We need an electro-hydraulic orange peel grab of the 8 m³ class for the refuse bunkers of waste-to-energy plants. It hangs on the plant's double-girder crane, mixes the pile and feeds the furnace, about 25 bites an hour, day and night. The crane lifts 12.5 t including the grab, and customers want 7.2 t of wet refuse in a bite. Opened right out it mustn't be wider than 5.4 m, or it fouls the bunker walls. Each claw has to press with 20 kN at its point, and one claw stopped by a lump mustn't stop the rest. In free air it should close in 15 s and open in 10 s. If the power fails it keeps its load.

The crane gives us four 20 mm ropes with solid thimbles for 36 mm bolts: two pairs 480 mm apart, with about 650 mm between the ropes of a pair. They never stretch alike. There's also one cable, 380 V three-phase, good for a 30 kW motor, with 16 control cores. The grab often lands on a slope of up to 30° and gets lifted from there. The crane control wants to know when it has finished opening or closing, when it lies over too far, and how far off the pile is on both sides. Whatever carries those pile sensors must take 500 N at its outer end, because somebody will pull on it. It's dusty, wet and rough down there. Plant fitters must be able to change a claw or its drive with hand tools, and get hydraulic spares from any dealer.

We'll build 60 a year, and I'd like the works cost under €55,000. We're a plate and welding shop with lathes. We have no foundry, and our one line borer is always the bottleneck, so go easy on special castings and on different boring set-ups.

---

## What the bunker asks for

A full lift is 12.5 t × 9.81 = 123 kN, or 31 kN a rope. If one rope of a pair goes slack, the other carries 61 kN. A bite of 7.2 t in 8 m³ means refuse at 0.9 t/m³.

The claw is long: its point lies 2,044 mm from its hinge. So 20 kN there needs 41 kN m at the hinge, at both ends of travel.

## Letting one claw stop alone

| Choice | Alternative | Why it loses |
|---|---|---|
| One cylinder per tine, all in parallel | One central cylinder and links | It needs 6 × 157 = 942 kN, a 245 mm bore at 20 MPa, just where pump and motor want to stand. The first tine to stop stops all. |
| Six tines | Four with the same leaf | Closed, the leaves are widest at a radius of 1,192 mm. Six leaves of 750 mm cover 60 % of that circle, four only 40 %, and each carries 1.8 t instead of 1.2 t. |
| Cylinder pushes to close | Cylinder pulls to close | The rod side gives 108 kN, hence 16.7 kN at the point. |
| Two rope rockers | Four fixed lugs | With unequal ropes, two of them would carry the load. |
| Welded box tines | Cast tines | Large patterns and bought castings for 360 tines a year go against the cost aim. |

## Twenty kilonewtons at the point

The cylinder's upper pin stands 490 mm from the centre line and 1,120 mm above the hinge. The rod pin sits on a 390 mm lever. Over 70° of tine travel the eyes go from 862 to 1,309 mm apart, a stroke of 447 mm; the cylinder has 450 mm.

The force arm is shortest fully open, at 317 mm. A 100 mm bore at 20 MPa gives 157 kN, so 157 × 0.317 / 2.044 = 24 kN at the point. A 90 mm bore would give 19.7 kN, just too little.

The relief on the closing side opens at 22 MPa, so I size the steel for 173 kN:

- **Rod, 56 mm:** taken as a bare rod over the full 1,309 mm it buckles at π²EI/L² = 584 kN, 3.4 times the load.
- **Barrel, 121 mm outside:** the wall is thinnest under the port blocks, 7 mm. Hoop stress is 22 × 50 / 7 = 157 MPa.
- **Hinge pin, 80 mm:** cylinder and point together load it with at most 206 kN. Half of that on a 65 mm arm bends it at 133 MPa.
- **Tine:** two 14 mm webs, a 15 mm back and a 12 mm wear-steel shell form a closed box. With the flanges taken as carrying everything, the back sees 98 MPa. At the rod pin, which the back doesn't reach, the webs stand about 390 mm high, and 173 kN on the 390 mm lever bends them at 95 MPa. Webs of 20 mm would make the grab 0.38 t heavier.

## Speed from 30 kW

A 71 cm³ pump at 1,470 rpm gives 104 L/min. Six closing strokes take 21.1 L, so 12 s; six opening strokes take 14.5 L, so 8 s.

At 20 MPa and full displacement the pump would ask for 226 N m, and the motor gives 195. The pump therefore has a power limiter, which trims the flow above about 17 MPa. The grab closes more slowly in heavy refuse, which is acceptable.

A pilot-operated check valve shuts the closing line when the power fails. A counterbalance valve on the other line steadies the tines, whose weight pulls them shut.

## A tank that is also the frame

The six hinges stand round the oil tank, so the tank is a hexagon. Each flat takes two straight-backed hinge lugs, which are also welded to floor and deck. On a round tank every lug would meet the wall at a slant.

A rolled column on the deck carries the cylinder lugs. Each lug runs on down the column as a stave, over a rib inside the tank, so that the cylinder's pull reaches the floor in a straight line.

Motor, valves and pump hang on one lid and lift out together. The pump's suction strainer lies on the centre line, 291 mm below the oil level, so it stays covered at 30° of tilt.

## Hanging on ropes that never agree

Each pair of ropes hangs on a rocker that swings about 11° to share the load. Both rockers turn on a 90 mm cross shaft. A normal full lift bends it at 61.3 kN × 110 mm / 71,600 mm³ = 94 MPa. With a rope slack, the rocker's flange lands on the head plate, the shaft's end bears twice as much, and the stress is 188 MPa.

With a rope slack in each pair, each head lug pulls with 123 kN, or 159 with a hoist's jerk of 1.3. Over the 270 mm to the neck that makes 43 kN m. The rib under the lugs is 70 mm thick and 90 mm deep. Together with 220 mm of head plate it sees 199 MPa, 1.6 times below its yield of 325. A 25 mm rib would see 479 MPa and yield.

On a slope a rocker pushes sideways with about 31 kN. Spacers take this inward and bolted end caps outward. With a hoist's jerk of 1.3 a cap holds 40 kN, half on each side of its two bolts: 20 kN × 34 mm / 1,800 mm³ = 378 MPa in 12 mm of plate, above its yield of 355. A 16 mm cap would see 213 MPa.

If one rope of the pair carries all of it, the same jerk makes 40 kN, acting 405 mm from the hub's middle: 16.1 kN m. Over the hub's 135 mm, the 40 mm web alone would see about 450 MPa, and a larger weld wouldn't help a web that yields beside it. So two 15 mm cheeks stand round each hub, and the joint, 70 mm thick, sees 146 MPa. The web is bevel welded to the hub and ground flush before the cheeks slide on. Further out, bending and twist make an estimated 190 MPa in the rocker, against a yield of 345, and the shaft sees 390, against 650.

## Seeing past the tines

The pile sensors sit on two arms in the gaps between tines, about 1,750 mm out; the closed tines reach 1,521 mm. The arm's foot decides the strength. At its outer bolt holes 83 × 15 mm of plate is left, where 500 N × 1.46 m makes 235 MPa. A 10 mm foot would see 528 MPa and yield.

## Pieces, materials and processes

| Pieces | Material | Process and what it asks |
|---|---|---|
| Frame, head and tine plates | S355 | Laser or thermal cutting, folding, rolling; ribs and staves get sniped corners to clear the seams |
| Tine shell | Wear steel, 450 HB | Cut and rolled; welded with preheat |
| Tine tip | 42CrMo4 | Sand cast, the one special casting; draft, and a flat inner face |
| Bosses, hubs | S355 | Turned; bored in line after welding |
| Pins, cross shaft | 42CrMo4 | Turned, hardened, ground |
| Barrel, rod | S355 | Turned; barrel honed and rod chromed after welding |
| Piston; gland | C45; ductile iron | Turned |
| Hinge and rocker bushes | Phosphor bronze | Turned |
| Hood, louvre covers | DC01 | Spun; punched and folded |
| Arms | S235 | Sawn square tube |
| Valve block | C45 | Milled and drilled |

All six tine joints are alike, so the borer repeats a few set-ups. Motor, pump, coupling, valves, filter, switches, links and spherical bearings are bought to standard faces: IEC FF350, ISO 3019-2, ISO 4401-07 and ISO 12240-1.

## Hoses that follow the cylinders

The cylinders swing about 4°. Ten DN12 hoses hang from cylinder to cylinder in loops of 130 mm radius or more and close two ring mains. Four DN16 hoses feed the rear pair. Control and sensor leads meet in a junction box behind the front cover. Two chains take the cable's pull, so the plug doesn't.

## Putting it together, and taking a claw off

1. Weld, bore and paint frame and tines; press in the bushes.
2. Build the power unit on its lid, lower it through the column onto two dowels and screw it down.
3. Pin cylinders, then tines. One keeper with two M10 bolts holds each pin.
4. Fit hoses, hood, head, rockers and ropes; wire, fill and bleed.
5. Bolt on guards and covers.

With its guard unbolted, a tine comes off with two pins, and a cylinder with two pins and its hoses. The pump regulator and the valve block's screws are reached only with the head off and the power unit lifted, and whether the plants can live with that is still to be asked.

## Check against the brief

| Target | Verdict |
|---|---|
| 8 m³ class | Missed. The closed shells enclose an estimated 5.6 m³; the rest must bulge out between them. That is 2.4 m³, too much to count on, so the shells must grow outward, with their points where they are, because longer claws would press less; trial bites have to show how far. |
| 7.2 t on a 12.5 t crane | Missed. 5.1 t of grab, estimated piece by piece, and 0.27 t of oil leave 7.13 t; weigh the first one. The dry grab must come down to 5.03 t, larger shells and the cylinders' check valves included. The frame's plates must give the missing 0.07 t and whatever these add, and their strength has to be worked out anew. |
| Under 5.4 m open | Met with the present shells: 4.88 m over the edges of the tines' webs. Larger ones may add at most 0.26 m a side. |
| 20 kN at each point | Not shown yet: at the worst position 24 kN at 20 MPa, but 22 kN at the 18 MPa where the pressure switch ends closing, and friction in seals and pins can eat up the difference. Measure it; if it falls short, the switch must be set nearer to 20 MPa. |
| Claws stop singly | Met: parallel cylinders |
| Close in 15 s, open in 10 s | Met in free air: 12 and 8 s |
| 25 bites an hour | To be tested. There is no cooler; the tank sheds an estimated 1.6 kW at 40 K, and a temperature switch guards the oil. Day and night makes 219,000 bites a year; the sums above compare with yield only, so the fatigue life of the welds has to be worked out before release. |
| 380 V, 30 kW, one cable | Met: the motor is rated 30 kW and 57 A at 380 V, and 15 of the 16 control cores are used |
| Dust, wet and rough use | To be tested: the motor is IP55, the junction box IP66 and the plug IP67, but dust can come in by the louvres and by the open holes in column and neck. If it chokes the motor's fan, all of these need filters. |
| Holds load without power | Missed. The check valve shuts the closing line, but the six cylinders still share that line, so a heavily loaded tine can give way while others tighten. The cylinders have no burst valves, so a burst closing hose can drop the load. Instead, each cylinder needs its own pilot-operated check valve, fixed to the barrel between hoses and piston, with a relief at the 22 MPa that the steel is sized for. Room for it beside the staves has to be checked. |
| Four ropes | Met: 480 and 650 mm apart. One slack rope in each pair doubles the pull on the head's lugs, but on a simple sum the rib under them stays 1.6 times below yield even then, with the hoist's jerk counted in. |
| Lifting from 30° | Missed at the end caps, which must grow from 12 to 16 mm. With one rope of a pair carrying and the hoist's jerk counted in, rocker and shaft stay at least 1.6 times below yield. |
| Signals | Tilt met, by a switch at 30°. Open and closed missed: both only mean stopped by pressure, perhaps on a lump, so the tines need position switches too. Only one control core is free for them: those for open and those for closed must share it, and the last command tells which is meant. Pile distance to be tested: the beams lean 12° inward, and larger shells come nearer to them; if they catch a tine, the sensor cups must be set plumb. |
| 500 N on the sensor arms | Met: 235 MPa in the foot, against a yield of 355 |
| Hand-tool service | To be tested; a tine weighs about 370 kg and needs a hoist |
| Dealer spares | Met for pump, motor, valves, hoses and seals. Missed for the cylinders and the valve block, which we make ourselves. The cylinders should become catalogue parts, at a higher price; whether a 100/56 one for 22 MPa fits the 862 mm between pins, check valve included, has to be checked. A catalogue block wouldn't have our outlets, so the block's drawing goes to every plant with the grab, and any hydraulic shop can drill a new one. |
| 60 a year | To be tested: 60 frames and 360 tines a year have to pass the one line borer, so its hours must be added up from timed set-ups |
| €55,000 | Not costed, and no price can be promised until it is. Plate tines, repeated joints and no cooler serve it; catalogue cylinders and their check valves work against it. |

The model that follows doesn't have the larger shells, the lighter frame plates, the thicker end caps, the position switches, the catalogue cylinders or the cylinders' check valves yet. Please don't release it before the check valves are settled, because without them a load can fall.

design.py (build123d, millimetres) builds the pieces and their assembly, and ends with product, the parts list, where each made piece names the folder of its shop programs. Its other words: bodies: what moves as one, the first standing still; joins: how the copies of a body hold; joints: a tree, each at 0 in the pose drawn; stops: copies that meet at the end of a range; loops: pins that close a linkage; cables: drawn only; order: each copy with the way it comes from, and how far; show: about six seconds of the product at work; stands: false if it is held, hung or bolted down; mounted: what a wall, door or bench holds; part_of: the larger machine; digs: goes into the ground; carries: the load of its use; yearly: how many are made in a year; spec: the ratings, loads, sizes and flows of such a product; drives: what moves each axis; tools: tool points with their payload. Part 1 of 4:

FILE: design.py
"""Six-tine electro-hydraulic orange peel grab of the 8 m3 class, for a refuse crane."""

from math import acos, asin, atan2, copysign, cos, degrees, hypot, pi, radians, sin, sqrt, tan

from build123d import *


LOW, HIGH = (Align.CENTER, Align.CENTER, Align.MIN), (Align.CENTER, Align.CENTER, Align.MAX)
GAP, SEAT = 0.1, 0.15  # fit-up before welding, a side: of rolled and cast pieces; of bosses in their plates
SIDES = (1, -1)


def polar(length, angle):
    return Vector(length * cos(radians(angle)), length * sin(radians(angle)))


def circle_of(radius, count, first=0):
    return [tuple(polar(radius, first + 360 * i / count))[:2] for i in range(count)]


def corners(x, y):
    return [(x, y), (-x, y), (-x, -y), (x, -y)]


def tangent(point, centre, radius, side):
    """Where a line from the point touches the circle."""
    reach = Vector(point) - Vector(centre)
    return Vector(centre) + polar(radius, degrees(atan2(reach.Y, reach.X) + side * acos(radius / reach.length)))


class Run:
    """One face of a bent or rolled plate, seen edge on: straights (length) and arcs (radius, degrees to the left).
    The straight numbered base starts at the given place and heading. The metal lies to the left."""

    def __init__(self, at, heading, steps, base=0):
        self.steps, self.base, self.poses = steps, base, [(Vector(at), heading)]
        for step in steps[base:]:
            self.poses.append(self.advance(self.poses[-1], step, 1))
        for step in steps[:base][::-1]:
            self.poses.insert(0, self.advance(self.poses[0], step, -1))

    @staticmethod
    def advance(pose, step, share):
        point, heading = pose
        if not isinstance(step, tuple):
            return point + polar(step * share, heading), heading
        radius, turn = step
        inward = heading + copysign(90, turn)
        return point + polar(radius, inward) - polar(radius, inward + turn * share), heading + turn * share

    def point(self, index, share=0, offset=0):
        point, heading = self.advance(self.poses[index], self.steps[index], share)
        return point + polar(offset, heading + 90)

    def plane(self, index):
        """The face's plane where that step starts, for a run that is sketched on XZ."""
        point, heading = self.poses[index]
        return Plane(Pos(point.X, 0, point.Y) * Rot(0, -heading, 0))

    def edges(self, offset=0):
        return [Edge.make_three_point_arc(*(self.point(i, f, offset) for f in (0, 0.5, 1))) if isinstance(step, tuple)
                else Edge.make_line(self.point(i, 0, offset), self.point(i, 1, offset)) for i, step in enumerate(self.steps)]

    def section(self, thickness):
        ends = [Edge.make_line(self.point(i, f), self.point(i, f, thickness)) for i, f in ((0, 0), (len(self.steps) - 1, 1))]
        return Face(Wire(self.edges() + self.edges(thickness) + ends))

    def lengths(self, thickness, k=0.5):
        """Each step's length in the flat."""
        return [radians(abs(s[1])) * (s[0] - thickness * (s[1] > 0) + k * thickness) if isinstance(s, tuple) else s for s in self.steps]

    def along(self, distance, thickness, offset):
        """The point at that distance in the flat, offset from this face."""
        lengths, i = self.lengths(thickness), 0
        while i < len(lengths) - 1 and distance > lengths[i]:
            distance, i = distance - lengths[i], i + 1
        return self.point(i, distance / lengths[i], offset)


def half_section(*contours):
    """The sketch of a turned piece, from (diameter, z) points."""
    with BuildSketch(Plane.XZ) as sketch:
        with BuildLine():
            Polyline([(d / 2, z) for contour in contours for d, z in contour], close=True)
        make_face()
    return sketch.sketch


def drilled(*steps):
    """A stepped blind hole from z = 0 downward, (diameter, depth) in turn, ending in a 140 degree point; over 25 across it ends flat."""
    tops = [0, *(depth for _, depth in steps)]
    wall = [point for (d, depth), top in zip(steps, tops) for point in ((d, -top), (d, -depth))]
    point = steps[-1][0] / 2 * tan(radians(20)) * (steps[-1][0] <= 25)
    with BuildPart() as hole:
        revolve(half_section([(0, 0)], wall, [(0, -tops[-1] - point)]), Axis.Z)
    return hole.part


def rolled_opening(radius, thickness, azimuth, z, width, height, corner):
    """The cutter for an opening that is cut in the flat and then rolled: its walls stand radial."""
    with BuildSketch() as flat:
        if corner * 2 < height:
            RectangleRounded(width, height, corner)
        elif width > height:
            SlotOverall(width, height)
        else:
            Circle(corner)
    middle, outline = radius - thickness / 2, flat.wire().order_edges()

    def section(x):
        wrap = lambda p: Vector(x, x * tan(p.X / middle), z + p.Y)
        return Wire([Edge.make_spline([wrap(e @ (i / 16)) for i in range(17)], parameters=list(range(17))) for e in outline])

    return Solid.make_loft([section((radius - 2 * thickness) * cos(width / 2 / middle)), section(radius + thickness)], True).rotate(Axis.Z, azimuth)


# Threads: major diameter, pitch, tapping drill
M4, M5, M6, M8, M10, M12 = (4, 0.7, 3.3), (5, 0.8, 4.2), (6, 1, 5), (8, 1.25, 6.8), (10, 1.5, 8.5), (12, 1.75, 10.2)
M16, M24, M28, M30, M36 = (16, 2, 14), (24, 3, 21), (28, 1.5, 26.5), (30, 1.5, 28.5), (36, 4, 32)
G14, G12, G34, G1 = (13.157, 1.337, 11.8), (20.955, 1.814, 19), (26.441, 1.814, 24.5), (33.249, 2.309, 30.9)  # ISO 228 ports


def tapped(thread, depth):
    """Steps of a blind tapped hole: drilled three pitches past the thread."""
    return (thread[0], depth), (thread[2], round(depth + 3 * thread[1]))


# ---------------------------------------------------------------- axes (radius, height)
TINES, PITCH = 6, 60
HINGE = Vector(670, 1265)
CLOSE, CLOSE_ALONE = 70, 70.45  # the six tips meet; a tine that meets nothing runs on until its piston reaches the gland
LEVER, LEVER_ANGLE = 390, 61
ROD_PIN = polar(LEVER, LEVER_ANGLE)  # from the hinge
TOP_PIN = Vector(490, 2385)
SPAN = HINGE + ROD_PIN - TOP_PIN
EYES, LEAN = SPAN.length, degrees(atan2(SPAN.X, -SPAN.Y))
STROKE = (HINGE + polar(LEVER, LEVER_ANGLE - CLOSE) - TOP_PIN).length - EYES

# ---------------------------------------------------------------- tine, measured from its hinge
SPINE_W, WEB_T, SKIN_T, SHELL_T, RIB_T = 170, 14, 15, 12, 12  # thicknesses
BOX_W = SPINE_W - 2 * WEB_T
ROOT_R, ROOT_LIP, BACK_LIP = 100, 5, 20  # the webs stand proud of the back plate
CROWN, FLAT = Vector(820, 505), 20
ROOT_ARC, BACK_ARC, FLANK_ARC = 1985, 895, 1965
LAP = SKIN_T + GAP
BACK = Run(CROWN, 0, [(ROOT_ARC, -14.5), FLAT, (BACK_ARC, -83)], 1)
LOWER_BACK = Run(CROWN + Vector(FLAT + BACK_ARC + LAP, -BACK_ARC), -90, [(BACK_ARC + LAP, -9), FLAT, (FLANK_ARC + LAP, -13)], 1)
LOBE = ROD_PIN - CROWN + Vector(0, ROOT_ARC)
LOBE_R, LOBE_ANGLE = ROOT_ARC + SKIN_T + ROOT_LIP - LOBE.length, degrees(atan2(-LOBE.X, LOBE.Y))
SHELL = Run((810, 215), 0, [(1790, -9.5), FLAT, (643, -45), FLAT, (1048, -45), FLAT], 1)
SHELL_LEAF = [(0, 95), (600, 375), (815, 345), (sum(SHELL.lengths(SHELL_T)), 120)]  # along the shell, half width
HEEL, TOE = SHELL.point(0, 0, SHELL_T + GAP), SHELL.point(5, 1, SHELL_T + GAP)
SCARF = (LOWER_BACK.point(2, 1) - TOE).normalized()  # the slanted joint of the tip runs from the shell's end through the back's
FROM_FLANK = TOE - CROWN - Vector(FLAT + BACK_ARC - FLANK_ARC, -BACK_ARC - FLAT)
SCARF_L = sqrt(FROM_FLANK.dot(SCARF) ** 2 - FROM_FLANK.length ** 2 + (FLANK_ARC + SKIN_T + BACK_LIP) ** 2) - FROM_FLANK.dot(SCARF)
SPINE = Run(CROWN, 0, [(ROOT_ARC, -LOBE_ANGLE), FLAT, (BACK_ARC, -90), FLAT, (FLANK_ARC, -(FROM_FLANK + SCARF * SCARF_L).get_angle(Vector(1, 0)))], 1)
SHELL_ANGLE = SHELL.poses[0][1]
HEEL_FOOT = SHELL.point(0, 0, -ROOT_LIP) - polar(GAP, SHELL_ANGLE)  # the webs are stepped for the shell's end
ROOT_FOOT = tangent(HEEL_FOOT, (0, 0), ROOT_R, -1)
BELLY_ANGLE = degrees(atan2((HEEL_FOOT - ROOT_FOOT).Y, (HEEL_FOOT - ROOT_FOOT).X))
BELLY_L = (HEEL_FOOT - ROOT_FOOT).length + ROOT_LIP * tan(radians(BELLY_ANGLE - SHELL_ANGLE))  # butt welded to the shell, so that the inner flange runs through
BULKHEAD_S = BELLY_L - 25  # it stands square on the belly at the flange's kink, reaches the back and closes the box
BULKHEAD_FOOT, BULKHEAD_UP = ROOT_FOOT + polar(BULKHEAD_S, BELLY_ANGLE) + polar(ROOT_LIP + SKIN_T, BELLY_ANGLE + 90), polar(1, BELLY_ANGLE + 90)
FROM_ROOT = BULKHEAD_FOOT - CROWN + Vector(0, ROOT_ARC)
BULKHEAD_H = sqrt(FROM_ROOT.dot(BULKHEAD_UP) ** 2 - FROM_ROOT.length ** 2 + (ROOT_ARC - GAP) ** 2) - FROM_ROOT.dot(BULKHEAD_UP)
BAR_D, BAR_SHARE, NOTCH_SHARES = 25, 0.935, (0.84, 0.87)  # the round bar across the crown, and the notch in the webs that it lies in
TIP_AT = SHELL.point(5, 1) - Vector(0, GAP)
TIP_L, TIP_LIP, TIP_LEAN = HINGE.Y + TIP_AT.Y, 22, 7
TIP_ROWS = [(10, 121, 145), (-140, 101, 145), (-340, 62, 100), (-TIP_L - 2, 16.5, 45)]  # z, half width, reach of the flank
TIP_DRAFT = 0.7  # across its end faces
TIP_BACK = [(76, -350), (28, TIP_DRAFT - TIP_L)]

# ---------------------------------------------------------------- pins and bearings
HINGE_D, PIN_D, PIN_PLAY = 80, 60, 0.08
HUB_D, HUB_BORE, HUB_L = 150, 100, 200
BUSH_L, BUSH_FLANGE_D, BUSH_FLANGE_T, BUSH_PRESS, BUSH_CLOSES = 65, 130, 5, 0.09, 0.15  # a bush closes to size when pressed
SHIM_T, END_PLAY = 2, 0.5
BOSS_IN = HUB_L / 2 + BUSH_FLANGE_T + SHIM_T + END_PLAY
BOSS_D, BOSS_L = 150, 60
DIRT_SEAL_W = 9  # its free width: it stays squeezed between hub and boss through the tine's end play
BEARING_D, BEARING_W, BALL_D, BALL_W = 90, 36, 80, 44  # GE60ES, ISO 12240-1
FORK = BALL_W / 2 + END_PLAY
ROD_BOSS_D, ROD_BOSS_L = 120, 67.5
KEEPER_L, KEEPER_W, KEEPER_T, KEEPER_BITE, KEEPER_PITCH, KEEPER_TAP = 80, 32, 8, 8, 50, 20  # DIN 15058 pattern
PIN_HEAD, PIN_TAIL, PIN_CHAMFER, SLOT_PLAY, SLOT_CORNER, GREASE_D, NIPPLE_TAP = 20, 2, 2, 0.5, 0.5, 6, 12
PIN_SLOT = (KEEPER_BITE, SLOT_PLAY / 2, SLOT_CORNER)  # the keeper's bite, its play a side, the slot's corner


def keeper_holes(pin_d, bite=KEEPER_BITE):
    return [(pin_d / 2 - bite + KEEPER_W / 2, side * KEEPER_PITCH / 2) for side in SIDES]


# ---------------------------------------------------------------- frame
FLOOR_Z, FLOOR_T, DECK_Z, DECK_T = 1165, 20, 1735, 25
TANK_Z, DECK_TOP = FLOOR_Z + FLOOR_T, DECK_Z + DECK_T
TANK_H, TANK_APOTHEM, TANK_T, TANK_CORNER, TANK_RIM = DECK_Z - TANK_Z, 480, 15, 60, 12
FACET = 2 * (TANK_APOTHEM - TANK_CORNER) * tan(radians(PITCH / 2))
TANK_WALL = Run((TANK_APOTHEM, 0), 90, [FACET / 2, *[(TANK_CORNER, PITCH), FACET] * 2, (TANK_CORNER, PITCH), FACET / 2])
TANK_RIB_T, TANK_RIB_FOOT, TANK_RIB_HEAD = 20, 405, 335  # one under each cylinder lug, to carry its pull to the hinge lugs
DECK_BORE, LID_D, LID_T, GASKET_T = 620, 720, 20, 3
LID_BOLTS, DECK_TAP = circle_of(338, 12, 15), 16  # blind, so that no oil passes the gasket
LID_PINS, LID_PIN, LID_PIN_SEAT, LID_PIN_DRILL = [circle_of(338, 12)[k] for k in (0, 5)], (12, 50), (11.98, 16), (11.7, 16.5)  # they guide the lid down and clock it
DRAIN_D, DRAIN_L, DRAIN_HOLE, DRAIN_RECESS = 100, 105, 40, (60, 22)
COLUMN_R, COLUMN_T, RING_Z, RING_T, RING_R = 385, 15, 2476, 35, 452
COLUMN_H = RING_Z - DECK_TOP
GAPS = [PITCH * k + PITCH // 2 for k in range(TINES)]
FRONT, REAR, VENT_Z = 270, 90, 2425
COVER_Z, COVER_W, COVER_H, COVER_T, COVER_SKIRT, COVER_BEND = 2095, 210, 436, 2, 15, 2
COVERS = {a: COVER_Z + 70 * (a == REAR) for a in GAPS}  # the rear one stands higher, before the valves and over the feed hoses
COVER_BOLTS, LOUVRES, LOUVRE_PITCH, LOUVRE = (198, -195), 5, 78, (150, 18, 10)
COLUMN_OPENINGS = [  # azimuth, height above the deck, width, height, corner
    *[(a, z - DECK_TOP, 186, 350, 50) for a, z in COVERS.items()],  # behind the covers
    *[(a, VENT_Z - DECK_TOP, 70, 70, 35) for a in GAPS if a != REAR],
    (REAR, 95, 186, 160, 40),  # for the feed hoses and their spanner
    *[(a, 0, 80, 50, 25) for a in GAPS if a not in (FRONT, REAR)],  # scuppers at deck level, under the tank's lid
]
EARTH_AT, EARTH_Z, EARTH_LUG_T = 240, 2150, 2.5  # behind a cylinder
COLUMN_TAPS = [*((a, z + y) for a, z in COVERS.items() for y in COVER_BOLTS), (EARTH_AT, EARTH_Z)]
HEAD_BOLTS = circle_of(425, 12, 15)
LUG_T, LUG_OUT, LUG_NOSE = 25, 150, 110
LUG_BACK = [(722, 1480), (700, 1550), (632, 1585), (632, DECK_Z), (TANK_APOTHEM, DECK_Z), (TANK_APOTHEM, TANK_Z), (520, TANK_Z)]
BRIDGE_R, BRIDGE_T, BRIDGE_TOP, BRIDGE_H, BRIDGE_LIP, BRIDGE_LIP_W = 615, 10, 1748, 345, 70, 280
BRIDGE_W = 2 * ((BRIDGE_R - BRIDGE_T) * sin(radians(PITCH / 2)) - LUG_OUT - GAP) / cos(radians(PITCH / 2))
BRIDGE = Run((0, 0), 0, [BRIDGE_H, (25 + BRIDGE_T, 25), BRIDGE_LIP])
PLATE_W, PLATE_H, PLATE_T, PLATE_DROP, RIVET_D = 200, 275, 1.5, 148, 4
RIVETS = corners(PLATE_H / 2 - 12, PLATE_W / 2 - 12)
HOOD_T = 4
HOOD = Run((COLUMN_R - COLUMN_T, -HOOD_T), 0, [85, (20 + HOOD_T, 30.5), 180])

# ---------------------------------------------------------------- cylinder guard: s runs down its face, d inward
GUARD_TOP, GUARD_LEAN, GUARD_L, GUARD_T, SPLAY, KNEE = Vector(620, 2405), 27, 735, 8, 8.4, 742
CHEEK = Run((0, 0), 0, [686, (20, -SPLAY), 184], 2)
CHEEK_UPPER = [(0, 0), (0, 347), (-4, 347), (-146, 276), (-292, 300), (-355, 242), (-425, 164), (-515, 103), (-615, 40), (-686, 30), (-686, 0)]
CHEEK_LOWER = [(0, 0), (18, 0), (134, 28), (184, 92), (184, 360), (98, 398), (4, 347), (0, 347)]
CHEEK_WINDOW = [(38, 72), (136, 72), (140, 310), (38, 300)]
CHEEK_BOLTS = [(58, 348), (120, 350)]
PAD_L, PAD_T, PAD_S = 40, 25, 26
TOP_LUG_R = sqrt((COLUMN_R + GAP) ** 2 - FORK ** 2)
STAVE_W, STAVE_TOP, STAVE_KNEE, STAVE_BLEND, SNIPE = 55, 2180, 2283, 60, 15  # butt welded under each cylinder lug, it leads the lug's pull down to the deck
STAVE_R = TOP_LUG_R + STAVE_W
TOP_LUG_FOOT = [(576, 2350), (STAVE_R, STAVE_KNEE), (STAVE_R, STAVE_TOP), (TOP_LUG_R, STAVE_TOP), (TOP_LUG_R, RING_Z), (470, RING_Z)]


def on_guard(s, d):
    return GUARD_TOP + polar(s, GUARD_LEAN - 90) - polar(d, GUARD_LEAN)


LUG_TAPS = [tuple(on_guard(KNEE + s, GUARD_T + d))[:2] for s, d in CHEEK_BOLTS]

# ---------------------------------------------------------------- cylinder: z from the upper pin toward the rod
BORE, ROD_D, BARREL_D = 100, 56, 121
EYE_R, EYE_T, EYE_FOOT, EYE_FOOT_W, EYE_SHOULDER_D, EYE_PRESS = 65, 40, 80, 56, 84, 0.04
EYE_BEVEL = 18  # on both faces of its foot, for a weld through the whole section
BARREL_Z, BARREL_END, CAP_FACE = 106, 745, 114
CAP_RECESS_D, ROD_Z = 84, 101  # the cap is hollowed for the piston nut; the rod's end stops on its floor
PISTON_Z, PISTON_END, PISTON_BORE, NUT_T, FULL_STROKE = 139, 196, 44, 34, 450
GLAND_Z = PISTON_END + FULL_STROKE
GLAND_END, GLAND_THREAD, GLAND_THREAD_Z = 765, (105, 2), 710
ROD_THREAD, ROD_END = (42, 2), EYES - EYE_FOOT
CAP_WELD_ROOT, CAP_WELD_W = BORE + 4, 5  # a V for a weld through the whole wall, backed by the cap's spigot: its root diameter and half width
CAP_OUTSIDE = [(BARREL_D - 4, EYE_FOOT), (BARREL_D, EYE_FOOT + 2), (BARREL_D, BARREL_Z - CAP_WELD_W), (CAP_WELD_ROOT, BARREL_Z), (BORE - 0.3, BARREL_Z), (BORE - 0.3, CAP_FACE - 1), (BORE - 2.3, CAP_FACE)]
CAP_INSIDE = [(CAP_RECESS_D + 2, CAP_FACE), (CAP_RECESS_D, CAP_FACE - 1), (CAP_RECESS_D, ROD_Z), (0, ROD_Z)]
BARREL_OUTSIDE = [(CAP_WELD_ROOT, BARREL_Z), (BARREL_D, BARREL_Z + CAP_WELD_W), (BARREL_D, BARREL_END - 1), (BARREL_D - 2, BARREL_END)]
BARREL_MOUTH = [(GLAND_THREAD[0] + 2, BARREL_END), (GLAND_THREAD[0], BARREL_END - 1), (GLAND_THREAD[0], GLAND_THREAD_Z), (106, GLAND_THREAD_Z), (106, 704), (102.8, 704), (BORE, 698)]
PORT_FLAT, PORT_W, PORT_H, PORT_X, OIL_D = 57, 40, 44, 80, 12
PORT_A, PORT_B, PORT_END = 130, 245, 650
PORT_BLOCK, PIPE_BLOCK, END_BLOCK, PORT_BEVEL = (112, 148), (227, 278), (625, 672), 5  # short, and bevel welded all round
PIPE_D, PIPE_T, PIPE_SOCKET = 20, 3, 10
ROD_RELIEF = (39, 138, 143)  # groove: diameter, from, to
ROD_PLAY, CHROME = 0.07, 0.025
ROD_SIZE, SPIGOT_SIZE = ROD_D - ROD_PLAY - 2 * CHROME, PISTON_BORE - ROD_PLAY  # the rod as ground, before its chrome
ROD_OUTSIDE = [(ROD_THREAD[0] - 5, ROD_Z), (ROD_THREAD[0], ROD_Z + 2.5), (ROD_THREAD[0], ROD_RELIEF[2]), (SPIGOT_SIZE, ROD_RELIEF[2] + 3), (SPIGOT_SIZE, PISTON_END),
               (ROD_D - 3, PISTON_END), (ROD_SIZE, PISTON_END + 5), (ROD_SIZE, ROD_END - 1), (ROD_SIZE - 2, ROD_END)]
PISTON_D = BORE - 0.6
PISTON_SEAL, WEAR_RING, PISTON_ORING = (85, 149, 161), (96.9, 169, 189), (48.8, 172, 176)
GLAND_OUTSIDE = [(88, GLAND_Z), (90, GLAND_Z + 1), (90, 658), (BORE - 2.1, 658), (BORE - 0.1, 661), (BORE - 0.1, GLAND_THREAD_Z + 2.5), (GLAND_THREAD[0], GLAND_THREAD_Z + 5),
                 (GLAND_THREAD[0], BARREL_END), (BARREL_D, BARREL_END), (BARREL_D, GLAND_END - 2), (BARREL_D - 4, GLAND_END)]
GLAND_RELIEF = (102, BARREL_END - 6, BARREL_END)
HEAD_SEAL, ROD_SEAL, WIPER = (93.8, 672, 677), (66, 727, 737), (64, 756, 763)
WIPER_MOUTH, WIPER_LIP = 61.5, 3  # ISO 6195 housing: open on the air side, so that the lip stands out
SPANNER_HOLES, SPANNER_HOLE = circle_of(48, 4, 45), (8, 10)
ELBOW_OUT, ELBOW_DROP, FITTING_L = 60, 100, 75
HOSE_D, FEED_D, FEED_BEND = 22, 25, 130  # ISO 18752 hose for 28 MPa: DN12 in the rings, least bend radius 90; DN16 in the feeds, least bend radius 100

# ---------------------------------------------------------------- head and suspension
FLANGE_Z, FLANGE_T, FLANGE_R = RING_Z + RING_T + HOOD_T, 25, 460
NECK_Z, NECK_T, HEAD_Z, HEAD_T, HEAD_R = FLANGE_Z + FLANGE_T, 20, 2650, 30, 405
FLANGE_BORE = 2 * (COLUMN_R - NECK_T - 13)  # it leaves a land for the neck's inner weld
HEAD_TOP = HEAD_Z + HEAD_T
HEAD_RIB_T, HEAD_RIB_H, HEAD_RIB_END = 70, 90, 60  # under both lugs
SLOT_Z = 2598
NECK_OPENINGS = [(a, SLOT_Z - NECK_Z, 300, 50, 25) for a in (60, 150, 240, 330)]
SHAFT_Z, SHAFT_D = 2770, 90
SHAFT_SLOT = (4, 4, 2)  # shallow, round and wider than the shaft's end play, for the keeper only stops it turning
HEAD_LUG_X, HEAD_LUG_T, HEAD_LUG_R, HEAD_LUG_FOOT = 80, 50, 90, 110
ROCKER_X, ROCKER_W, ROCKER_T, ROCKER_DEPTH, ROCKER_SADDLE = 240, 115, 40, 85, (200, 120)
ROCKER_HUB_D, ROCKER_BORE = 135, 100
ROCKER_CHEEK_L, ROCKER_CHEEK_H, ROCKER_CHEEK_T, ROCKER_CHEEK_R = 520, 110, 15, 80  # a pair round each hub stiffens the web against a rope's sideways pull
EAR, EAR_R, LINK_PIN_D = Vector(325, 115), 48, 36
LOAD_PIN_D = 35  # a shackle's pin, with a shackle's play in the ear
EAR_BORE, EAR_PRESS, LOCK_PIN_D, LOCK_PIN_Y = 46, 0.04, 10, 36  # bush and lock pin are slit, and spring into drilled holes
ROCKER_FLANGE_T, ROCKER_KNEE_R = 10, 35
ROCKER_FLANGE = Run((195, -19), -8, [99, (ROCKER_KNEE_R, 68), 100])
# With one rope slack the flange's knee lands on the head plate over the neck, as far from the shaft as the taut rope's ear.
# At 12.5 t the shaft's end then bears 122 kN: 190 MPa, or 250 with a hoist factor of 1.3, against a yield of 650.
ROCKER_KNEE = ROCKER_FLANGE.point(1, 0, ROCKER_KNEE_R)
ROCK = degrees(asin((SHAFT_Z - HEAD_TOP - ROCKER_KNEE_R) / ROCKER_KNEE.length) + atan2(ROCKER_KNEE.Y, ROCKER_KNEE.X))
SHAFT_HALF = ROCKER_X + ROCKER_W / 2 + END_PLAY
SHAFT_GREASE = SHAFT_HALF - ROCKER_X + GREASE_D / 2
SPACER_D, SPACER_T, SPACER_L = 107, 8, ROCKER_X - ROCKER_W / 2 - HEAD_LUG_X - HEAD_LUG_T - END_PLAY
END_CAP_D, END_CAP_T, END_CAP_BOLTS, END_CAP_TAP = 122, 12, circle_of(25, 2, 90), 22  # the cap takes the rocker's thrust when the grab tilts
LINK_L, LINK_T, ROPE_LEAN, ROPE_D, ROPE_L, CLIPS = 127, 84, 3.5, 20, 1400, (170, 360, 550, 740)
ARMS, ARM_L, ARM_W, ARM_T, ARM_DROOP = (330, 150), 1450, 50, 4, 12
FOOT_W, FOOT_TOE, FOOT_T = 110, 60, 15
ARM_FOOT = Run((265, 0), 0, [142, (45, -ARM_DROOP), 130])  # its heel lies under the rocker
ARM_BOLTS, ARM_SET = [(x, side * 35) for x in (285, 380) for side in SIDES], 2
TIES, TIE_W, TIE_T = (1260, 640), 10, 0.5
ARM_HOLES, LEAD_HOLE, FOOT_HOLE, CUP_X, CUP_HOLE = (55, 620), 16, 26, ARM_L - 95, 24
CUP_D, CUP_H, CUP_BORE, CUP_TOP = 100, 80, 88, 14
POST_Y, POST_D, POST_BORE, POST_H = -215, 140, 116, 285
SOCKET_SCREWS, SOCKET_SEAT, SOCKET_TAP = circle_of(64, 4, 45), 5.5, 14  # the wired socket is set down without turning
POST_FOOT_D, POST_FOOT_T, POST_HOLE, POST_BOLTS, HEAD_TAP = 204, 10, 90, circle_of(88, 4, 45), 18
POST_TOP = HEAD_TOP + POST_FOOT_T + POST_H
CABLE_X, PLUG_H, PLUG_EYE_X = 40, 185, -30
CABLE_D, CABLE_Y = 38, -100  # it comes down between the left ropes
CABLE_BOW, CABLE_TOP = Vector(-335, CABLE_Y, 3640), Vector(-235, CABLE_Y, 4280)
GRIP_D, GRIP_L, GRIP_START, TETHER_D = 44, 330, 310, 10  # two chains lead the reel's pull from the cable's grip to the head, so that the S under it stays slack
TETHER_EYES = [(side * 130, -150) for side in SIDES]
RING_BOLT_Z, RING_BOLT_R, RING_BOLT_WIRE_R = 26, 21, 6  # DIN 580 M12

# ---------------------------------------------------------------- power unit, all
LID_Z = DECK_TOP + GASKET_T
LID_TOP = LID_Z + LID_T
SEAT_Z = LID_TOP + GASKET_T  # bell housing and valve block stand on gaskets
OIL_Z = 1630  # 310 L cover the pump and its open case drain at any tilt
FLOATS, RETURN_END_Z = (1605, 1470), 1290  # the lower float and the filter's outlet stay under the oil at 30 degrees of tilt
MOTOR_TURN = 150  # its terminal box faces a cover
MOTOR_FLANGE_D, MOTOR_FLANGE_T, MOTOR_SPIGOT, MOTOR_BOLTS, MOTOR_SHAFT = 400, 20, 300, circle_of(175, 4, 45), (55, 110)  # IEC 200L, FF350
MOTOR_H, MOTOR_BOX = 670, (250, 430)
BELL_L, BELL_D, BELL_FLANGE_T = 210, 290, 20
MOTOR_Z = SEAT_Z + BELL_FLANGE_T
LID_MOTOR_BOLTS = [tuple(Vector(place).rotate(Axis.Z, MOTOR_TURN))[:2] for place in MOTOR_BOLTS]
PUMP_Z = MOTOR_Z - BELL_L
PUMP_SPIGOT, PUMP_BOLTS, PUMP_SHAFT, PUMP_SHOULDER, PUMP_L = 125, circle_of(90, 2), (32, 70), 10, 257  # ISO 3019-2, two-bolt flange 125 A2
PUMP_OUTLET_Z, PUMP_SENSE, PUMP_DRAIN_Z = -130, (-75, -110, -150), -40
SPIDER_Z = PUMP_Z + PUMP_SHAFT[1] + 2
PRESSURE_PIPE_D, PRESSURE_PIPE_T, CONE_L, CHECK_L, SENSE_L = 25, 3, 12, 120, 60  # its ends sit in cutting-ring fittings, ISO 8434-1


def on_valve_face(*points):
    """ISO 4401-07 counts x to the right and y downward from screw F1, looking at the block. Here it is turned half round, so that A and B lie outward."""
    return [(round(50.8 - x, 2), round(y - 34.95, 2)) for x, y in points]


VALVE_PORTS, WAY_D = dict(zip("PTAB", on_valve_face((50, 14.3), (18.3, 14.3), (34.1, 55.6), (65.9, 55.6)))), 17.5
(SENSE_PORT,), SENSE_WAY = on_valve_face((76.6, 15.9)), (4, 38)  # X takes the load signal down to the pump; Y stays blank, as the pilot drains inside
VALVE_BOLTS = on_valve_face((0, 0), (101.6, 0), (101.6, 69.9), (0, 69.9))  # F1 to F4, M10
VALVE_CENTRE_BOLTS, CENTRE_TAP = on_valve_face((34.1, -1.6), (50, 71.5)), 15  # F5 and F6, M6
VALVE_PINS, VALVE_PIN, VALVE_PIN_HOLE = on_valve_face((76.6, 0), (18.3, 69.9)), (3, 5), (4, 8)  # G1 and G2
(P_X, P_Y), (T_X, _), (A_X, A_Y), (B_X, _) = VALVE_PORTS.values()
VALVE_X, VALVE_Y = 13, 260  # the middle of that face, from which the block is measured
BLOCK_W, BLOCK_D, BLOCK_H, BLOCK_MID = 150, 140, 160, Vector(-VALVE_X, 15)
(BLOCK_RIGHT, BLOCK_REAR), _, (BLOCK_LEFT, BLOCK_FRONT), _ = [(BLOCK_MID.X + x, BLOCK_MID.Y + y) for x, y in corners(BLOCK_W / 2, BLOCK_D / 2)]
BLOCK_BOLTS, BLOCK_TAP, PORT_TAP = [(BLOCK_MID.X + side * 60, y) for side in SIDES for y in (27, -40)], 20, 16
A_Z, B_Z, T_Z, SWITCH_Z, RELIEF_Z, GALLERY_Y, B_SPREAD, WAY_OVER = 110, 45, 105, 78, 50, 48, 45, 6
BLOCK_FACES = {"+X": Rot(0, 90, 0), "-X": Rot(0, -90, 0), "+Y": Rot(-90, 0, 0), "+Z": Rot(0, 0, 0), "-Z": Rot(180, 0, 0)}
BLOCK_PORTS = {  # face, mouth, thread, depth of the way behind it
    "inlet": ("-Z", (P_X + 3, P_Y, 0), G34, 22),
    "load signal": ("-Z", (SENSE_PORT[0] - 3.5, SENSE_PORT[1], 0), G14, BLOCK_H - SENSE_WAY[1] + 3),
    "return": ("+X", (BLOCK_RIGHT, P_Y, T_Z), G1, BLOCK_RIGHT - T_X + WAY_OVER),
    "closed switch": ("+X", (BLOCK_RIGHT, A_Y, SWITCH_Z), G14, BLOCK_RIGHT - A_X),
    "opened switch": ("-X", (BLOCK_LEFT, A_Y, SWITCH_Z), G14, B_X - BLOCK_LEFT),
    "A gallery": ("-X", (BLOCK_LEFT, GALLERY_Y, A_Z), G12, A_X - BLOCK_LEFT),
    "B gallery": ("-X", (BLOCK_LEFT, A_Y, B_Z), G12, BLOCK_W / 2 + B_SPREAD + WAY_OVER),
    "A right": ("+Y", (A_X, BLOCK_REAR, A_Z), G12, BLOCK_REAR - A_Y),
    "A left": ("+Y", (2 * BLOCK_MID.X - A_X, BLOCK_REAR, A_Z), G12, BLOCK_REAR - GALLERY_Y + WAY_OVER),
    "B right": ("+Y", (BLOCK_MID.X + B_SPREAD, BLOCK_REAR, B_Z), G12, BLOCK_REAR - A_Y),
    "B left": ("+Y", (BLOCK_MID.X - B_SPREAD, BLOCK_REAR, B_Z), G12, BLOCK_REAR - A_Y),
    "A gauge": ("+Z", (A_X, 61, BLOCK_H), G14, BLOCK_H - A_Z),
    "B gauge": ("+Y", (BLOCK_MID.X, BLOCK_REAR, B_Z), G14, BLOCK_REAR - A_Y),
}
FEEDS = {"A right": (1, "A", 1), "A left": (2, "A", -1), "B right": (1, "B", 1), "B left": (2, "B", -1)}  # the block's outlets, and the ports of the rear cylinders that they feed
OUTLET_WAY = 16  # from the four hose outlets into their galleries; the other ways are as wide as their threads' cores
WAY_DEPTH = {"P": BLOCK_H - 20, "T": BLOCK_H - RELIEF_Z, "A": BLOCK_H - SWITCH_Z + WAY_OVER, "B": BLOCK_H - B_Z}
RELIEF_MOUTH, RELIEF_CAVITY = (BLOCK_RIGHT, P_Y, RELIEF_Z), [(M28[0], PORT_TAP), (M28[2], 40), (25, 51), (WAY_D - 1.5, BLOCK_RIGHT - P_X)]  # through way T; its nose opens on way P
SANDWICH_H, SHUTTLE_H, VALVE_FLANGE_H, SOLENOID = 80, 40, 43, (75, 185)
RING_ROOM = 262  # filter, breather and switches stand on this radius
FILTER_AT, BREATHER_AT, LEVEL_AT, TILT_AT = 330, 210, 30, 180
LIFTING_EYES = circle_of(245, 3)  # for the 440 kg power unit
FILTER_INLET_Z, FILTER_INLET_L, RETURN_L = 60, 90, 60
RETURN_D, RETURN_BEND = 36, 165  # SAE 100R4 hose DN25, least bend radius 150
SENSE_D, SENSE_BEND = 13, 80  # ISO 18752 hose DN6, least bend radius 50
FILTER_HOLE, FILTER_BOLTS, TILT_BOLTS, TILT_TAP = 78, [(40, 40), (-40, -40)], [(0, 20), (0, -20)], 10
BRACKET_Y, BRACKET_W, BRACKET_T, BRACKET_H = -212, 170, 10, 430
BRACKET = Run((0, BRACKET_H), -90, [BRACKET_H - 25, (25, 90), 63])
BRACKET_BOLTS, LID_TAP = [(62, 60), (62, -60)], 13
BOX_Z, JUNCTION_W, BOX_H, BOX_D, BOX_WALL = 2090, 170, 240, 76, 4  # box and lid pass through the front opening
BOX_BOLTS, BOX_LID_SCREWS = corners(60, 95), corners(76, 111)
BOARD_W, BOARD_H, BOARD_T, BOARD_Z, BOARD_SCREWS = 150, 140, 1.6, 14, corners(68, 50)
GLAND_L, LEAD_Z = 22, 20
LEADS = {  # place across the board, its upper or lower edge, the cable's diameter
    "close": (-60, 1, 6), "open": (-38, 1, 6), "left sensor": (-16, 1, 6), "control": (22, 1, 14), "right sensor": (62, 1, 6),
    "tilt": (-60, -1, 6), "opened": (-32, -1, 6), "closed": (-4, -1, 6), "level": (28, -1, 6), "filter": (60, -1, 6),
}


def on_lid(azimuth, points=((0, 0),)):
    return [tuple(polar(RING_ROOM + x, azimuth) + polar(y, azimuth + 90))[:2] for x, y in points]


PRESSURE_SLOT, PRESSURE_SLOT_AT = (72, 46), (-8, P_Y)  # check valve and load signal pass gasket and lid here
LID_PRESSURE, LID_SENSE = ((VALVE_X + BLOCK_PORTS[port][1][0], VALVE_Y + BLOCK_PORTS[port][1][1]) for port in ("inlet", "load signal"))
LID_BLOCK_BOLTS = [(VALVE_X + x, VALVE_Y + y) for x, y in BLOCK_BOLTS]
LID_BRACKET_BOLTS = [(y, BRACKET_Y - x) for x, y in BRACKET_BOLTS]
HEAD_ARM_BOLTS = [tuple(polar(x, a) + polar(y, a + 90))[:2] for a in ARMS for x, y in ARM_BOLTS]
HEAD_POST_BOLTS = [(x, POST_Y + y) for x, y in POST_BOLTS]


# ================================================================ tine
def make_tine_web():
    lobe_side = LEVER_ANGLE + degrees(acos((ROOT_R - LOBE_R) / LEVER))
    with BuildPart() as web:
        with BuildSketch(Plane.XZ):
            with BuildLine():
                ThreePointArc(ROOT_FOOT, polar(ROOT_R, 225), polar(ROOT_R, lobe_side))
                Line(polar(ROOT_R, lobe_side), ROD_PIN + polar(LOBE_R, lobe_side))
                RadiusArc(ROD_PIN + polar(LOBE_R, lobe_side), SPINE.point(0, 0, SKIN_T + ROOT_LIP), LOBE_R)
                rim, notch = SPINE.point(0, NOTCH_SHARES[0], SKIN_T + BACK_LIP), SPINE.point(0, NOTCH_SHARES[1], SKIN_T + ROOT_LIP)
                RadiusArc(SPINE.point(0, 0, SKIN_T + ROOT_LIP), rim, ROOT_ARC + SKIN_T + BACK_LIP)
                Line(rim, notch)
                RadiusArc(notch, SPINE.point(1, 0, SKIN_T + ROOT_LIP), ROOT_ARC + SKIN_T + ROOT_LIP)
                Line(SPINE.point(1, 0, SKIN_T + ROOT_LIP), SPINE.point(1, 1, SKIN_T + BACK_LIP))
                add(SPINE.edges(SKIN_T + BACK_LIP)[2:])
                Line(TOE + SCARF * SCARF_L, TOE)
                add(SHELL.edges(SHELL_T + GAP))
                Polyline(HEEL, HEEL_FOOT, ROOT_FOOT)
            make_face()
            Circle(HUB_D / 2 + SEAT, mode=Mode.SUBTRACT)
            with Locations(ROD_PIN):
                Circle(ROD_BOSS_D / 2 + SEAT, mode=Mode.SUBTRACT)
        extrude(amount=WEB_T)
    return web.part


def rolled_strip(run, thickness, width):
    with BuildPart() as strip:
        with BuildSketch(Plane.XZ):
            add(run.section(thickness))
        extrude(amount=width / 2, both=True)
    return strip.part


def corner_cuts(run, thickness, width, end_width):
    """The two corners that come off a bent plate's last straight, to taper it."""
    with BuildPart() as cuts:
        with BuildSketch(run.plane(len(run.steps) - 1)):
            Polygon((0, width / 2), (run.steps[-1], end_width / 2), (run.steps[-1], width / 2), align=None)
            mirror(about=Plane.XZ)
        extrude(amount=2 * thickness, both=True)
    return cuts.part


def make_tine_back():
    return rolled_strip(BACK, SKIN_T, BOX_W)


def make_tine_lower_back():
    return rolled_strip(LOWER_BACK, SKIN_T, BOX_W)


def make_tine_shell():
    def across(distance, half):
        inner, outer = (SHELL.along(distance, SHELL_T, offset) for offset in (-SHELL_T, 2 * SHELL_T))
        return Wire.make_polygon([(p.X, side * half, p.Y) for p, side in ((inner, 1), (outer, 1), (outer, -1), (inner, -1))])

    def wing(start, end, before, after):
        """One straight edge of the leaf, wrapped on the roll."""
        shares = [before + (after - before) * i / 12 for i in range(13)]
        return Solid.make_loft([across(start[0] + f * (end[0] - start[0]), start[1] + f * (end[1] - start[1])) for f in shares])

    wings = [wing(a, b, -0.02 * (a is SHELL_LEAF[0]), 1 + 0.02 * (b is SHELL_LEAF[-1])) for a, b in zip(SHELL_LEAF, SHELL_LEAF[1:])]
    with BuildPart() as shell:
        with BuildSketch(Plane.XZ):
            add(SHELL.section(SHELL_T))
        extrude(amount=max(half for _, half in SHELL_LEAF) + 10, both=True)
        add(wings[0].fuse(*wings[1:]), mode=Mode.INTERSECT)
    return shell.part


def make_tine_belly():
    with BuildPart() as belly:
        Box(BELLY_L, BOX_W, SKIN_T, align=(Align.MIN, Align.CENTER, Align.MIN))
    return belly.part


def make_tine_bulkhead():  # its vent is plugged once the box is welded and leak tested
    with BuildPart() as bulkhead:
        Box(BULKHEAD_H, BOX_W, RIB_T, align=LOW)
        Hole(G12[0] / 2)
    return bulkhead.part


def make_tine_bar():
    with BuildPart() as bar:
        Cylinder(BAR_D / 2, SPINE_W)
    return bar.part


def make_tine_tip():
    heel = Vector(SHELL_T + GAP, 0)
    with BuildPart() as tip:
        for z, half, reach in TIP_ROWS:
            with BuildSketch(Plane.XY.offset(z)):
                back = half - reach * tan(radians(TIP_LEAN))
                Polygon((0, -half), (reach, -back), (reach, back), (0, half), align=None)
        loft(ruled=True)
        with BuildSketch(Plane.XZ):
            Polygon((0, -TIP_L), *TIP_BACK[::-1], heel + SCARF * (SCARF_L + TIP_LIP), heel + SCARF * TIP_DRAFT / 2, (0, 0), align=None)
        extrude(amount=SPINE_W, both=True, mode=Mode.INTERSECT)
    return tip.part


def sleeve(outside, bore, start, end, chamfer_size=1):
    with BuildPart() as ring:
        with BuildSketch(Plane.XY.offset(start)):
            Circle(outside / 2)
            Circle(bore / 2, mode=Mode.SUBTRACT)
        extrude(amount=end - start)
        if chamfer_size:
            chamfer(ring.edges().filter_by(GeomType.CIRCLE), chamfer_size)
    return ring.part


def make_tine_hub():
    return sleeve(HUB_D, HUB_BORE, -HUB_L / 2, HUB_L / 2)


def pin_boss(outside, bore, length):
    with BuildPart() as boss:
        add(sleeve(outside, bore, 0, length))
        with Locations(*[(x, y, length) for x, y in keeper_holes(bore)]):
            add(drilled(*tapped(M10, KEEPER_TAP)), mode=Mode.SUBTRACT)
    return boss.part


def make_rod_boss():
    return pin_boss(ROD_BOSS_D, PIN_D, ROD_BOSS_L)


BUSH_OUTSIDE = [(HUB_BORE - 2, 0), (HUB_BORE + BUSH_PRESS, 3), (HUB_BORE + BUSH_PRESS, BUSH_L - BUSH_FLANGE_T), (BUSH_FLANGE_D, BUSH_L - BUSH_FLANGE_T), (BUSH_FLANGE_D, BUSH_L)]
BUSH_INSIDE = [(HINGE_D + BUSH_CLOSES + 2 * lead_in, z) for lead_in, z in ((1, BUSH_L), (0, BUSH_L - 1), (0, 1), (1, 0))]
BUSH_GROOVE = (HINGE_D + 3, 28, 34)


def grooves(*sizes, face):
    """The sketch of grooves (diameter, from, to) that open on the given diameter."""
    with BuildSketch(Plane.XZ) as sketch:
        for d, start, end in sizes:
            with Locations(((d + face) / 4, (start + end) / 2)):
                Rectangle(abs(d - face) / 2, end - start)
    return sketch.sketch


def make_hinge_bush():
    with BuildPart() as bush:
        revolve(half_section(BUSH_OUTSIDE, BUSH_INSIDE), Axis.Z)
        revolve(grooves(BUSH_GROOVE, face=HINGE_D - 1), Axis.Z, mode=Mode.SUBTRACT)
    return bush.part


def make_hinge_shim():
    return sleeve(BUSH_FLANGE_D - 1, HINGE_D + 1, 0, SHIM_T, 0)


def make_dirt_seal():
    return sleeve(HUB_D - 4, BUSH_FLANGE_D - 3, 0, DIRT_SEAL_W, 1)


# ================================================================ pins
PINS = {  # diameter, the face that carries the keeper, where the grease comes out
    "hinge": (HINGE_D, BOSS_IN + BOSS_L, -34), "top": (PIN_D, FORK + LUG_T, 0), "rod": (PIN_D, FORK + ROD_BOSS_L, 0),
}


def keeper_slot(d, z, slot=PIN_SLOT):
    bite, play, corner = slot
    with BuildSketch(Plane.XZ) as sketch:
        with Locations((d / 2 - bite - SLOT_PLAY, z + KEEPER_T / 2)):
            RectangleRounded(d, KEEPER_T + 2 * play, corner, align=(Align.MIN, Align.CENTER))
    return sketch.sketch


def greased_pin(d, face, outlet):
    tail = -face - PIN_TAIL
    with BuildPart() as pin:
        with BuildSketch(Plane.XY.offset(tail)):
            Circle((d - PIN_PLAY) / 2)
        extrude(amount=face + PIN_HEAD - tail)
        chamfer(pin.edges().filter_by(GeomType.CIRCLE), PIN_CHAMFER)
        extrude(keeper_slot(d, face), d, both=True, mode=Mode.SUBTRACT)
        with Locations(Pos(0, 0, tail) * Rot(180, 0, 0)):
            add(drilled((G14[0], NIPPLE_TAP), (G14[2], outlet - tail + GREASE_D / 2)), mode=Mode.SUBTRACT)
        with BuildSketch(Plane.YZ):
            with Locations((0, outlet)):
                Circle(GREASE_D / 2)
        extrude(amount=d, mode=Mode.SUBTRACT)
    return pin.part


def make_hinge_pin():
    return greased_pin(*PINS["hinge"])


def make_top_pin():
    return greased_pin(*PINS["top"])


def make_rod_pin():
    return greased_pin(*PINS["rod"])


def make_keeper():
    with BuildPart() as keeper:
        with BuildSketch():
            RectangleRounded(KEEPER_W, KEEPER_L, 4)
            with GridLocations(0, KEEPER_PITCH, 1, 2):
                Circle(11 / 2, mode=Mode.SUBTRACT)
        extrude(amount=KEEPER_T)
    return keeper.part


def make_bearing_ball():
    with BuildPart() as ring:
        with BuildSketch(Plane.XZ):
            Circle(BALL_D / 2)
            with Locations((PIN_D / 2, 0)):
                Rectangle(BALL_D, BALL_W, align=(Align.MIN, Align.CENTER), mode=Mode.INTERSECT)
        revolve(axis=Axis.Z)
    return ring.part


def make_bearing_race():
    with BuildPart() as ring:
        with BuildSketch(Plane.XZ):
            Rectangle(BEARING_D / 2, BEARING_W, align=(Align.MIN, Align.CENTER))
            Circle(BALL_D / 2 + 0.05, mode=Mode.SUBTRACT)
        revolve(axis=Axis.Z)
    return ring.part


# ================================================================ frame
def tank_outline():
    with BuildSketch() as outline:
        RegularPolygon(TANK_APOTHEM + TANK_RIM, TINES, major_radius=False, rotation=PITCH / 2)
        fillet(outline.vertices(), TANK_CORNER + TANK_RIM)
    return outline.sketch


def make_tank_floor():
    with BuildPart() as floor:
        extrude(tank_outline(), FLOOR_T)
        Hole(DRAIN_HOLE / 2)
    return floor.part


def make_tank_wall():
    with BuildPart() as wall:
        with BuildSketch():
            add(TANK_WALL.section(TANK_T))
        extrude(amount=TANK_H, dir=(0, 0, 1))
    return wall.part


def make_deck():
    with BuildPart() as deck:
        extrude(tank_outline(), DECK_T)
        Hole(DECK_BORE / 2)
        with Locations(*[(x, y, DECK_T) for x, y in LID_BOLTS]):
            add(drilled(*tapped(M12, DECK_TAP)), mode=Mode.SUBTRACT)
        with Locations(*[(x, y, DECK_T) for x, y in LID_PINS]):
            add(drilled(LID_PIN_SEAT, LID_PIN_DRILL), mode=Mode.SUBTRACT)
    return deck.part


def make_tank_rib():
    wall = TANK_APOTHEM - TANK_T
    with BuildPart() as rib:
        with BuildSketch(Plane.XZ):
            Polygon((TANK_RIB_FOOT, 0), (wall - 20, 0), (wall, 20), (wall, TANK_H - 20), (wall - 20, TANK_H), (TANK_RIB_HEAD, TANK_H), align=None)
        extrude(amount=TANK_RIB_T / 2, both=True)
    return rib.part


DRAIN_INSIDE = [(DRAIN_RECESS[0] + 2, 0), (DRAIN_RECESS[0], 1), DRAIN_RECESS, (G1[0], DRAIN_RECESS[1]), (G1[0], DRAIN_RECESS[1] + 20), (G1[2], DRAIN_RECESS[1] + 20), (G1[2], DRAIN_L)]


def make_drain_boss():
    with BuildPart() as boss:
        revolve(half_section(DRAIN_INSIDE, [(DRAIN_D, DRAIN_L), (DRAIN_D, 3), (DRAIN_D - 6, 0)]), Axis.Z)
    return boss.part


def drum(thickness, height, openings):
    cutters = [rolled_opening(COLUMN_R, thickness, *opening) for opening in openings]
    with BuildPart() as shell:
        with BuildSketch():
            Circle(COLUMN_R)
            Circle(COLUMN_R - thickness, mode=Mode.SUBTRACT)
        extrude(amount=height)
        add(cutters, mode=Mode.SUBTRACT)
    return shell.part


def make_column():
    with BuildPart() as column:
        add(drum(COLUMN_T, COLUMN_H, COLUMN_OPENINGS))
        with Locations(*[Rot(0, 0, a) * Pos(COLUMN_R - COLUMN_T / 2, 0, z - DECK_TOP) * Rot(0, 90, 0) for a, z in COLUMN_TAPS]):
            Cylinder(M10[0] / 2, 2 * COLUMN_T, mode=Mode.SUBTRACT)
    return column.part

def bolt_ring(radius, bore, thickness, hole):
    with BuildPart() as ring:
        Cylinder(radius, thickness, align=LOW)
        Hole(bore / 2)
        with Locations(*HEAD_BOLTS):
            Hole(hole / 2)
    return ring.part


def make_top_ring():
    return bolt_ring(RING_R, 2 * (COLUMN_R - COLUMN_T), RING_T, M24[0])


def make_hinge_lug():
    with BuildPart() as lug:
        with BuildSketch(Plane.XZ):
            with BuildLine():
                under, over = tangent(LUG_BACK[-1], HINGE, LUG_NOSE, 1), tangent(LUG_BACK[0], HINGE, LUG_NOSE, -1)
                Polyline(over, *LUG_BACK, under)
                ThreePointArc(under, HINGE + polar(LUG_NOSE, -45), over)
            make_face()
            with Locations(HINGE):
                Circle(BOSS_D / 2 + SEAT, mode=Mode.SUBTRACT)
            with Locations(*LUG_TAPS):
                Circle(M12[0] / 2, mode=Mode.SUBTRACT)
        extrude(amount=LUG_T, dir=(0, -1, 0))
    return lug.part


def make_hinge_boss():
    return pin_boss(BOSS_D, HINGE_D, BOSS_L)


TOP_LUG_TAPS = [(TOP_PIN.X + y, TOP_PIN.Y - x) for x, y in keeper_holes(PIN_D)]


def make_cylinder_lug():
    pad_end = PAD_S + PAD_L / 2 + 2
    with BuildPart() as lug:
        with BuildSketch(Plane.XZ) as outline:
            Polygon(on_guard(pad_end, GUARD_T + PAD_T), on_guard(pad_end, GUARD_T), on_guard(0, GUARD_T), *TOP_LUG_FOOT[::-1], align=None)
            fillet(outline.vertices().sort_by_distance((STAVE_R, STAVE_KNEE))[0], STAVE_BLEND)
            with Locations(TOP_PIN):
                Circle(PIN_D / 2, mode=Mode.SUBTRACT)
            with Locations(*TOP_LUG_TAPS):
                Circle(M10[0] / 2, mode=Mode.SUBTRACT)
        extrude(amount=LUG_T, dir=(0, -1, 0))
    return lug.part


def make_stave():
    with BuildPart() as stave:
        with BuildSketch(Plane.XZ) as outline:
            with Locations((TOP_LUG_R, DECK_TOP)):
                Rectangle(STAVE_W, STAVE_TOP - DECK_TOP, align=Align.MIN)
            chamfer(outline.vertices().sort_by_distance((TOP_LUG_R, DECK_TOP))[0], SNIPE)
        extrude(amount=LUG_T, dir=(0, -1, 0))
    return stave.part


def make_guard_pad():
    with BuildPart() as pad:
        Box(PAD_L, 2 * FORK, PAD_T, align=HIGH)
        Hole(M12[0] / 2)
    return pad.part


def make_bridge():
    with BuildPart() as bridge:
        add(rolled_strip(BRIDGE, BRIDGE_T, BRIDGE_W))
        add(corner_cuts(BRIDGE, BRIDGE_T, BRIDGE_W, BRIDGE_LIP_W), mode=Mode.SUBTRACT)
    return bridge.part


def make_front_bridge():
    with BuildPart() as bridge:
        add(make_bridge())
        with Locations(*[(PLATE_DROP + x, y) for x, y in RIVETS]):
            Hole((RIVET_D + 0.1) / 2)
    return bridge.part


def make_nameplate():
    with BuildPart() as plate:
        with BuildSketch():
            RectangleRounded(PLATE_H, PLATE_W, 4)
            with Locations(*RIVETS):
                Circle((RIVET_D + 0.2) / 2, mode=Mode.SUBTRACT)
        extrude(amount=PLATE_T)
    return plate.part


def make_hood():
    with BuildPart() as hood:
        with BuildSketch(Plane.XZ):
            add(HOOD.section(HOOD_T))
        revolve(axis=Axis.Z)
        with Locations(*HEAD_BOLTS):
            Hole(26 / 2)
    return hood.part


COVER_FLAT = COVER_W - 2 * (COVER_BEND + COVER_T)
COVER_EDGE = Run((-COVER_FLAT / 2, 0), 0, [COVER_SKIRT - COVER_BEND - COVER_T, (COVER_BEND, -90), COVER_FLAT, (COVER_BEND, -90), COVER_SKIRT - COVER_BEND - COVER_T], 2)
COVER_SIDE = (-COVER_H / 2 + COVER_FLAT / 2, COVER_H / 2)
LOUVRE_ROWS = [LOUVRE_PITCH * (i - (LOUVRES - 1) / 2) for i in range(LOUVRES)]


def louvre_hood(drop):
    length, width, height = LOUVRE
    with BuildPart() as hood:
        with BuildSketch(Plane.XZ.offset(width / 2)):
            Polygon((-length / 2, 0), (-length / 2, -COVER_T), (length / 2, -COVER_T), (length / 2, 0), (length / 2 - height, height), (height - length / 2, height), align=None)
        extrude(amount=-width)
        with BuildSketch(Plane.YZ):
            Polygon((-width / 2, -COVER_T), (width / 2, -COVER_T), (width / 2, 0), (-width / 2, height), align=None)
        extrude(amount=length, both=True, mode=Mode.INTERSECT)
    return hood.part.translate((0, 0, COVER_T - drop))


def make_louvre_cover():
    with BuildPart() as cover:
        with BuildSketch(Plane.XZ.offset(-COVER_SIDE[1])):
            add(COVER_EDGE.section(COVER_T))
        extrude(amount=COVER_SIDE[1] - COVER_SIDE[0], dir=(0, -1, 0))
        with BuildSketch():
            with Locations((0, COVER_SIDE[0])):
                Circle(COVER_FLAT / 2 - COVER_T)
        extrude(amount=COVER_T)
        with Locations(*[(0, y) for y in LOUVRE_ROWS]):
            add(louvre_hood(0))
            add(louvre_hood(COVER_T), mode=Mode.SUBTRACT)
        with Locations(*[(0, y) for y in COVER_BOLTS]):
            Hole(11 / 2)
    return cover.part


# ================================================================ cylinder guard
def make_guard_face():
    top, bottom = (LUG_OUT + GUARD_T - (KNEE - s) * tan(radians(SPLAY)) for s in (0, GUARD_L))
    with BuildPart() as face:
        with BuildSketch():
            Polygon((0, -top), (GUARD_L, -bottom), (GUARD_L, bottom), (0, top), align=None)
            with Locations((PAD_S, 0)):
                Circle(13.5 / 2, mode=Mode.SUBTRACT)
        extrude(amount=GUARD_T)
    return face.part


CHEEK_WING = CHEEK.plane(1)


def make_left_cheek():
    with BuildPart() as cheek:
        with BuildSketch() as lower:
            Polygon(*CHEEK_LOWER, align=None)
            fillet(lower.vertices().filter_by_position(Axis.X, 50, 200), 40)
            with BuildSketch(mode=Mode.SUBTRACT) as window:
                Polygon(*CHEEK_WINDOW, align=None)
                fillet(window.vertices(), 20)
            with Locations(*CHEEK_BOLTS):
                Circle(13.5 / 2, mode=Mode.SUBTRACT)
        extrude(amount=GUARD_T)
        with BuildSketch(Plane.XZ):
            add(Run((0, 0), 0, CHEEK.steps[1:2], 1).section(GUARD_T))
        extrude(amount=CHEEK_LOWER[-1][1], dir=(0, 1, 0))
        with BuildSketch(CHEEK_WING) as wing:
            Polygon(*CHEEK_UPPER, align=None)
            fillet(wing.vertices().filter_by_position(Axis.X, -650, -100), 70)
        extrude(amount=GUARD_T)
    return cheek.part


def make_right_cheek():
    with BuildPart() as cheek:
        add(make_left_cheek())
        mirror(about=Plane.XY, mode=Mode.REPLACE)
    return cheek.part


# ================================================================ cylinder
def eye_outline():
    with BuildSketch() as outline:
        with BuildLine():
            foot = [(EYE_FOOT, side * EYE_FOOT_W / 2) for side in SIDES]
            cheeks = [tangent(point, (0, 0), EYE_R, side) for point, side in zip(foot, SIDES)]
            Polyline(cheeks[0], *foot, cheeks[1])
            ThreePointArc(cheeks[1], (-EYE_R, 0), cheeks[0])
        make_face()
    return outline.sketch
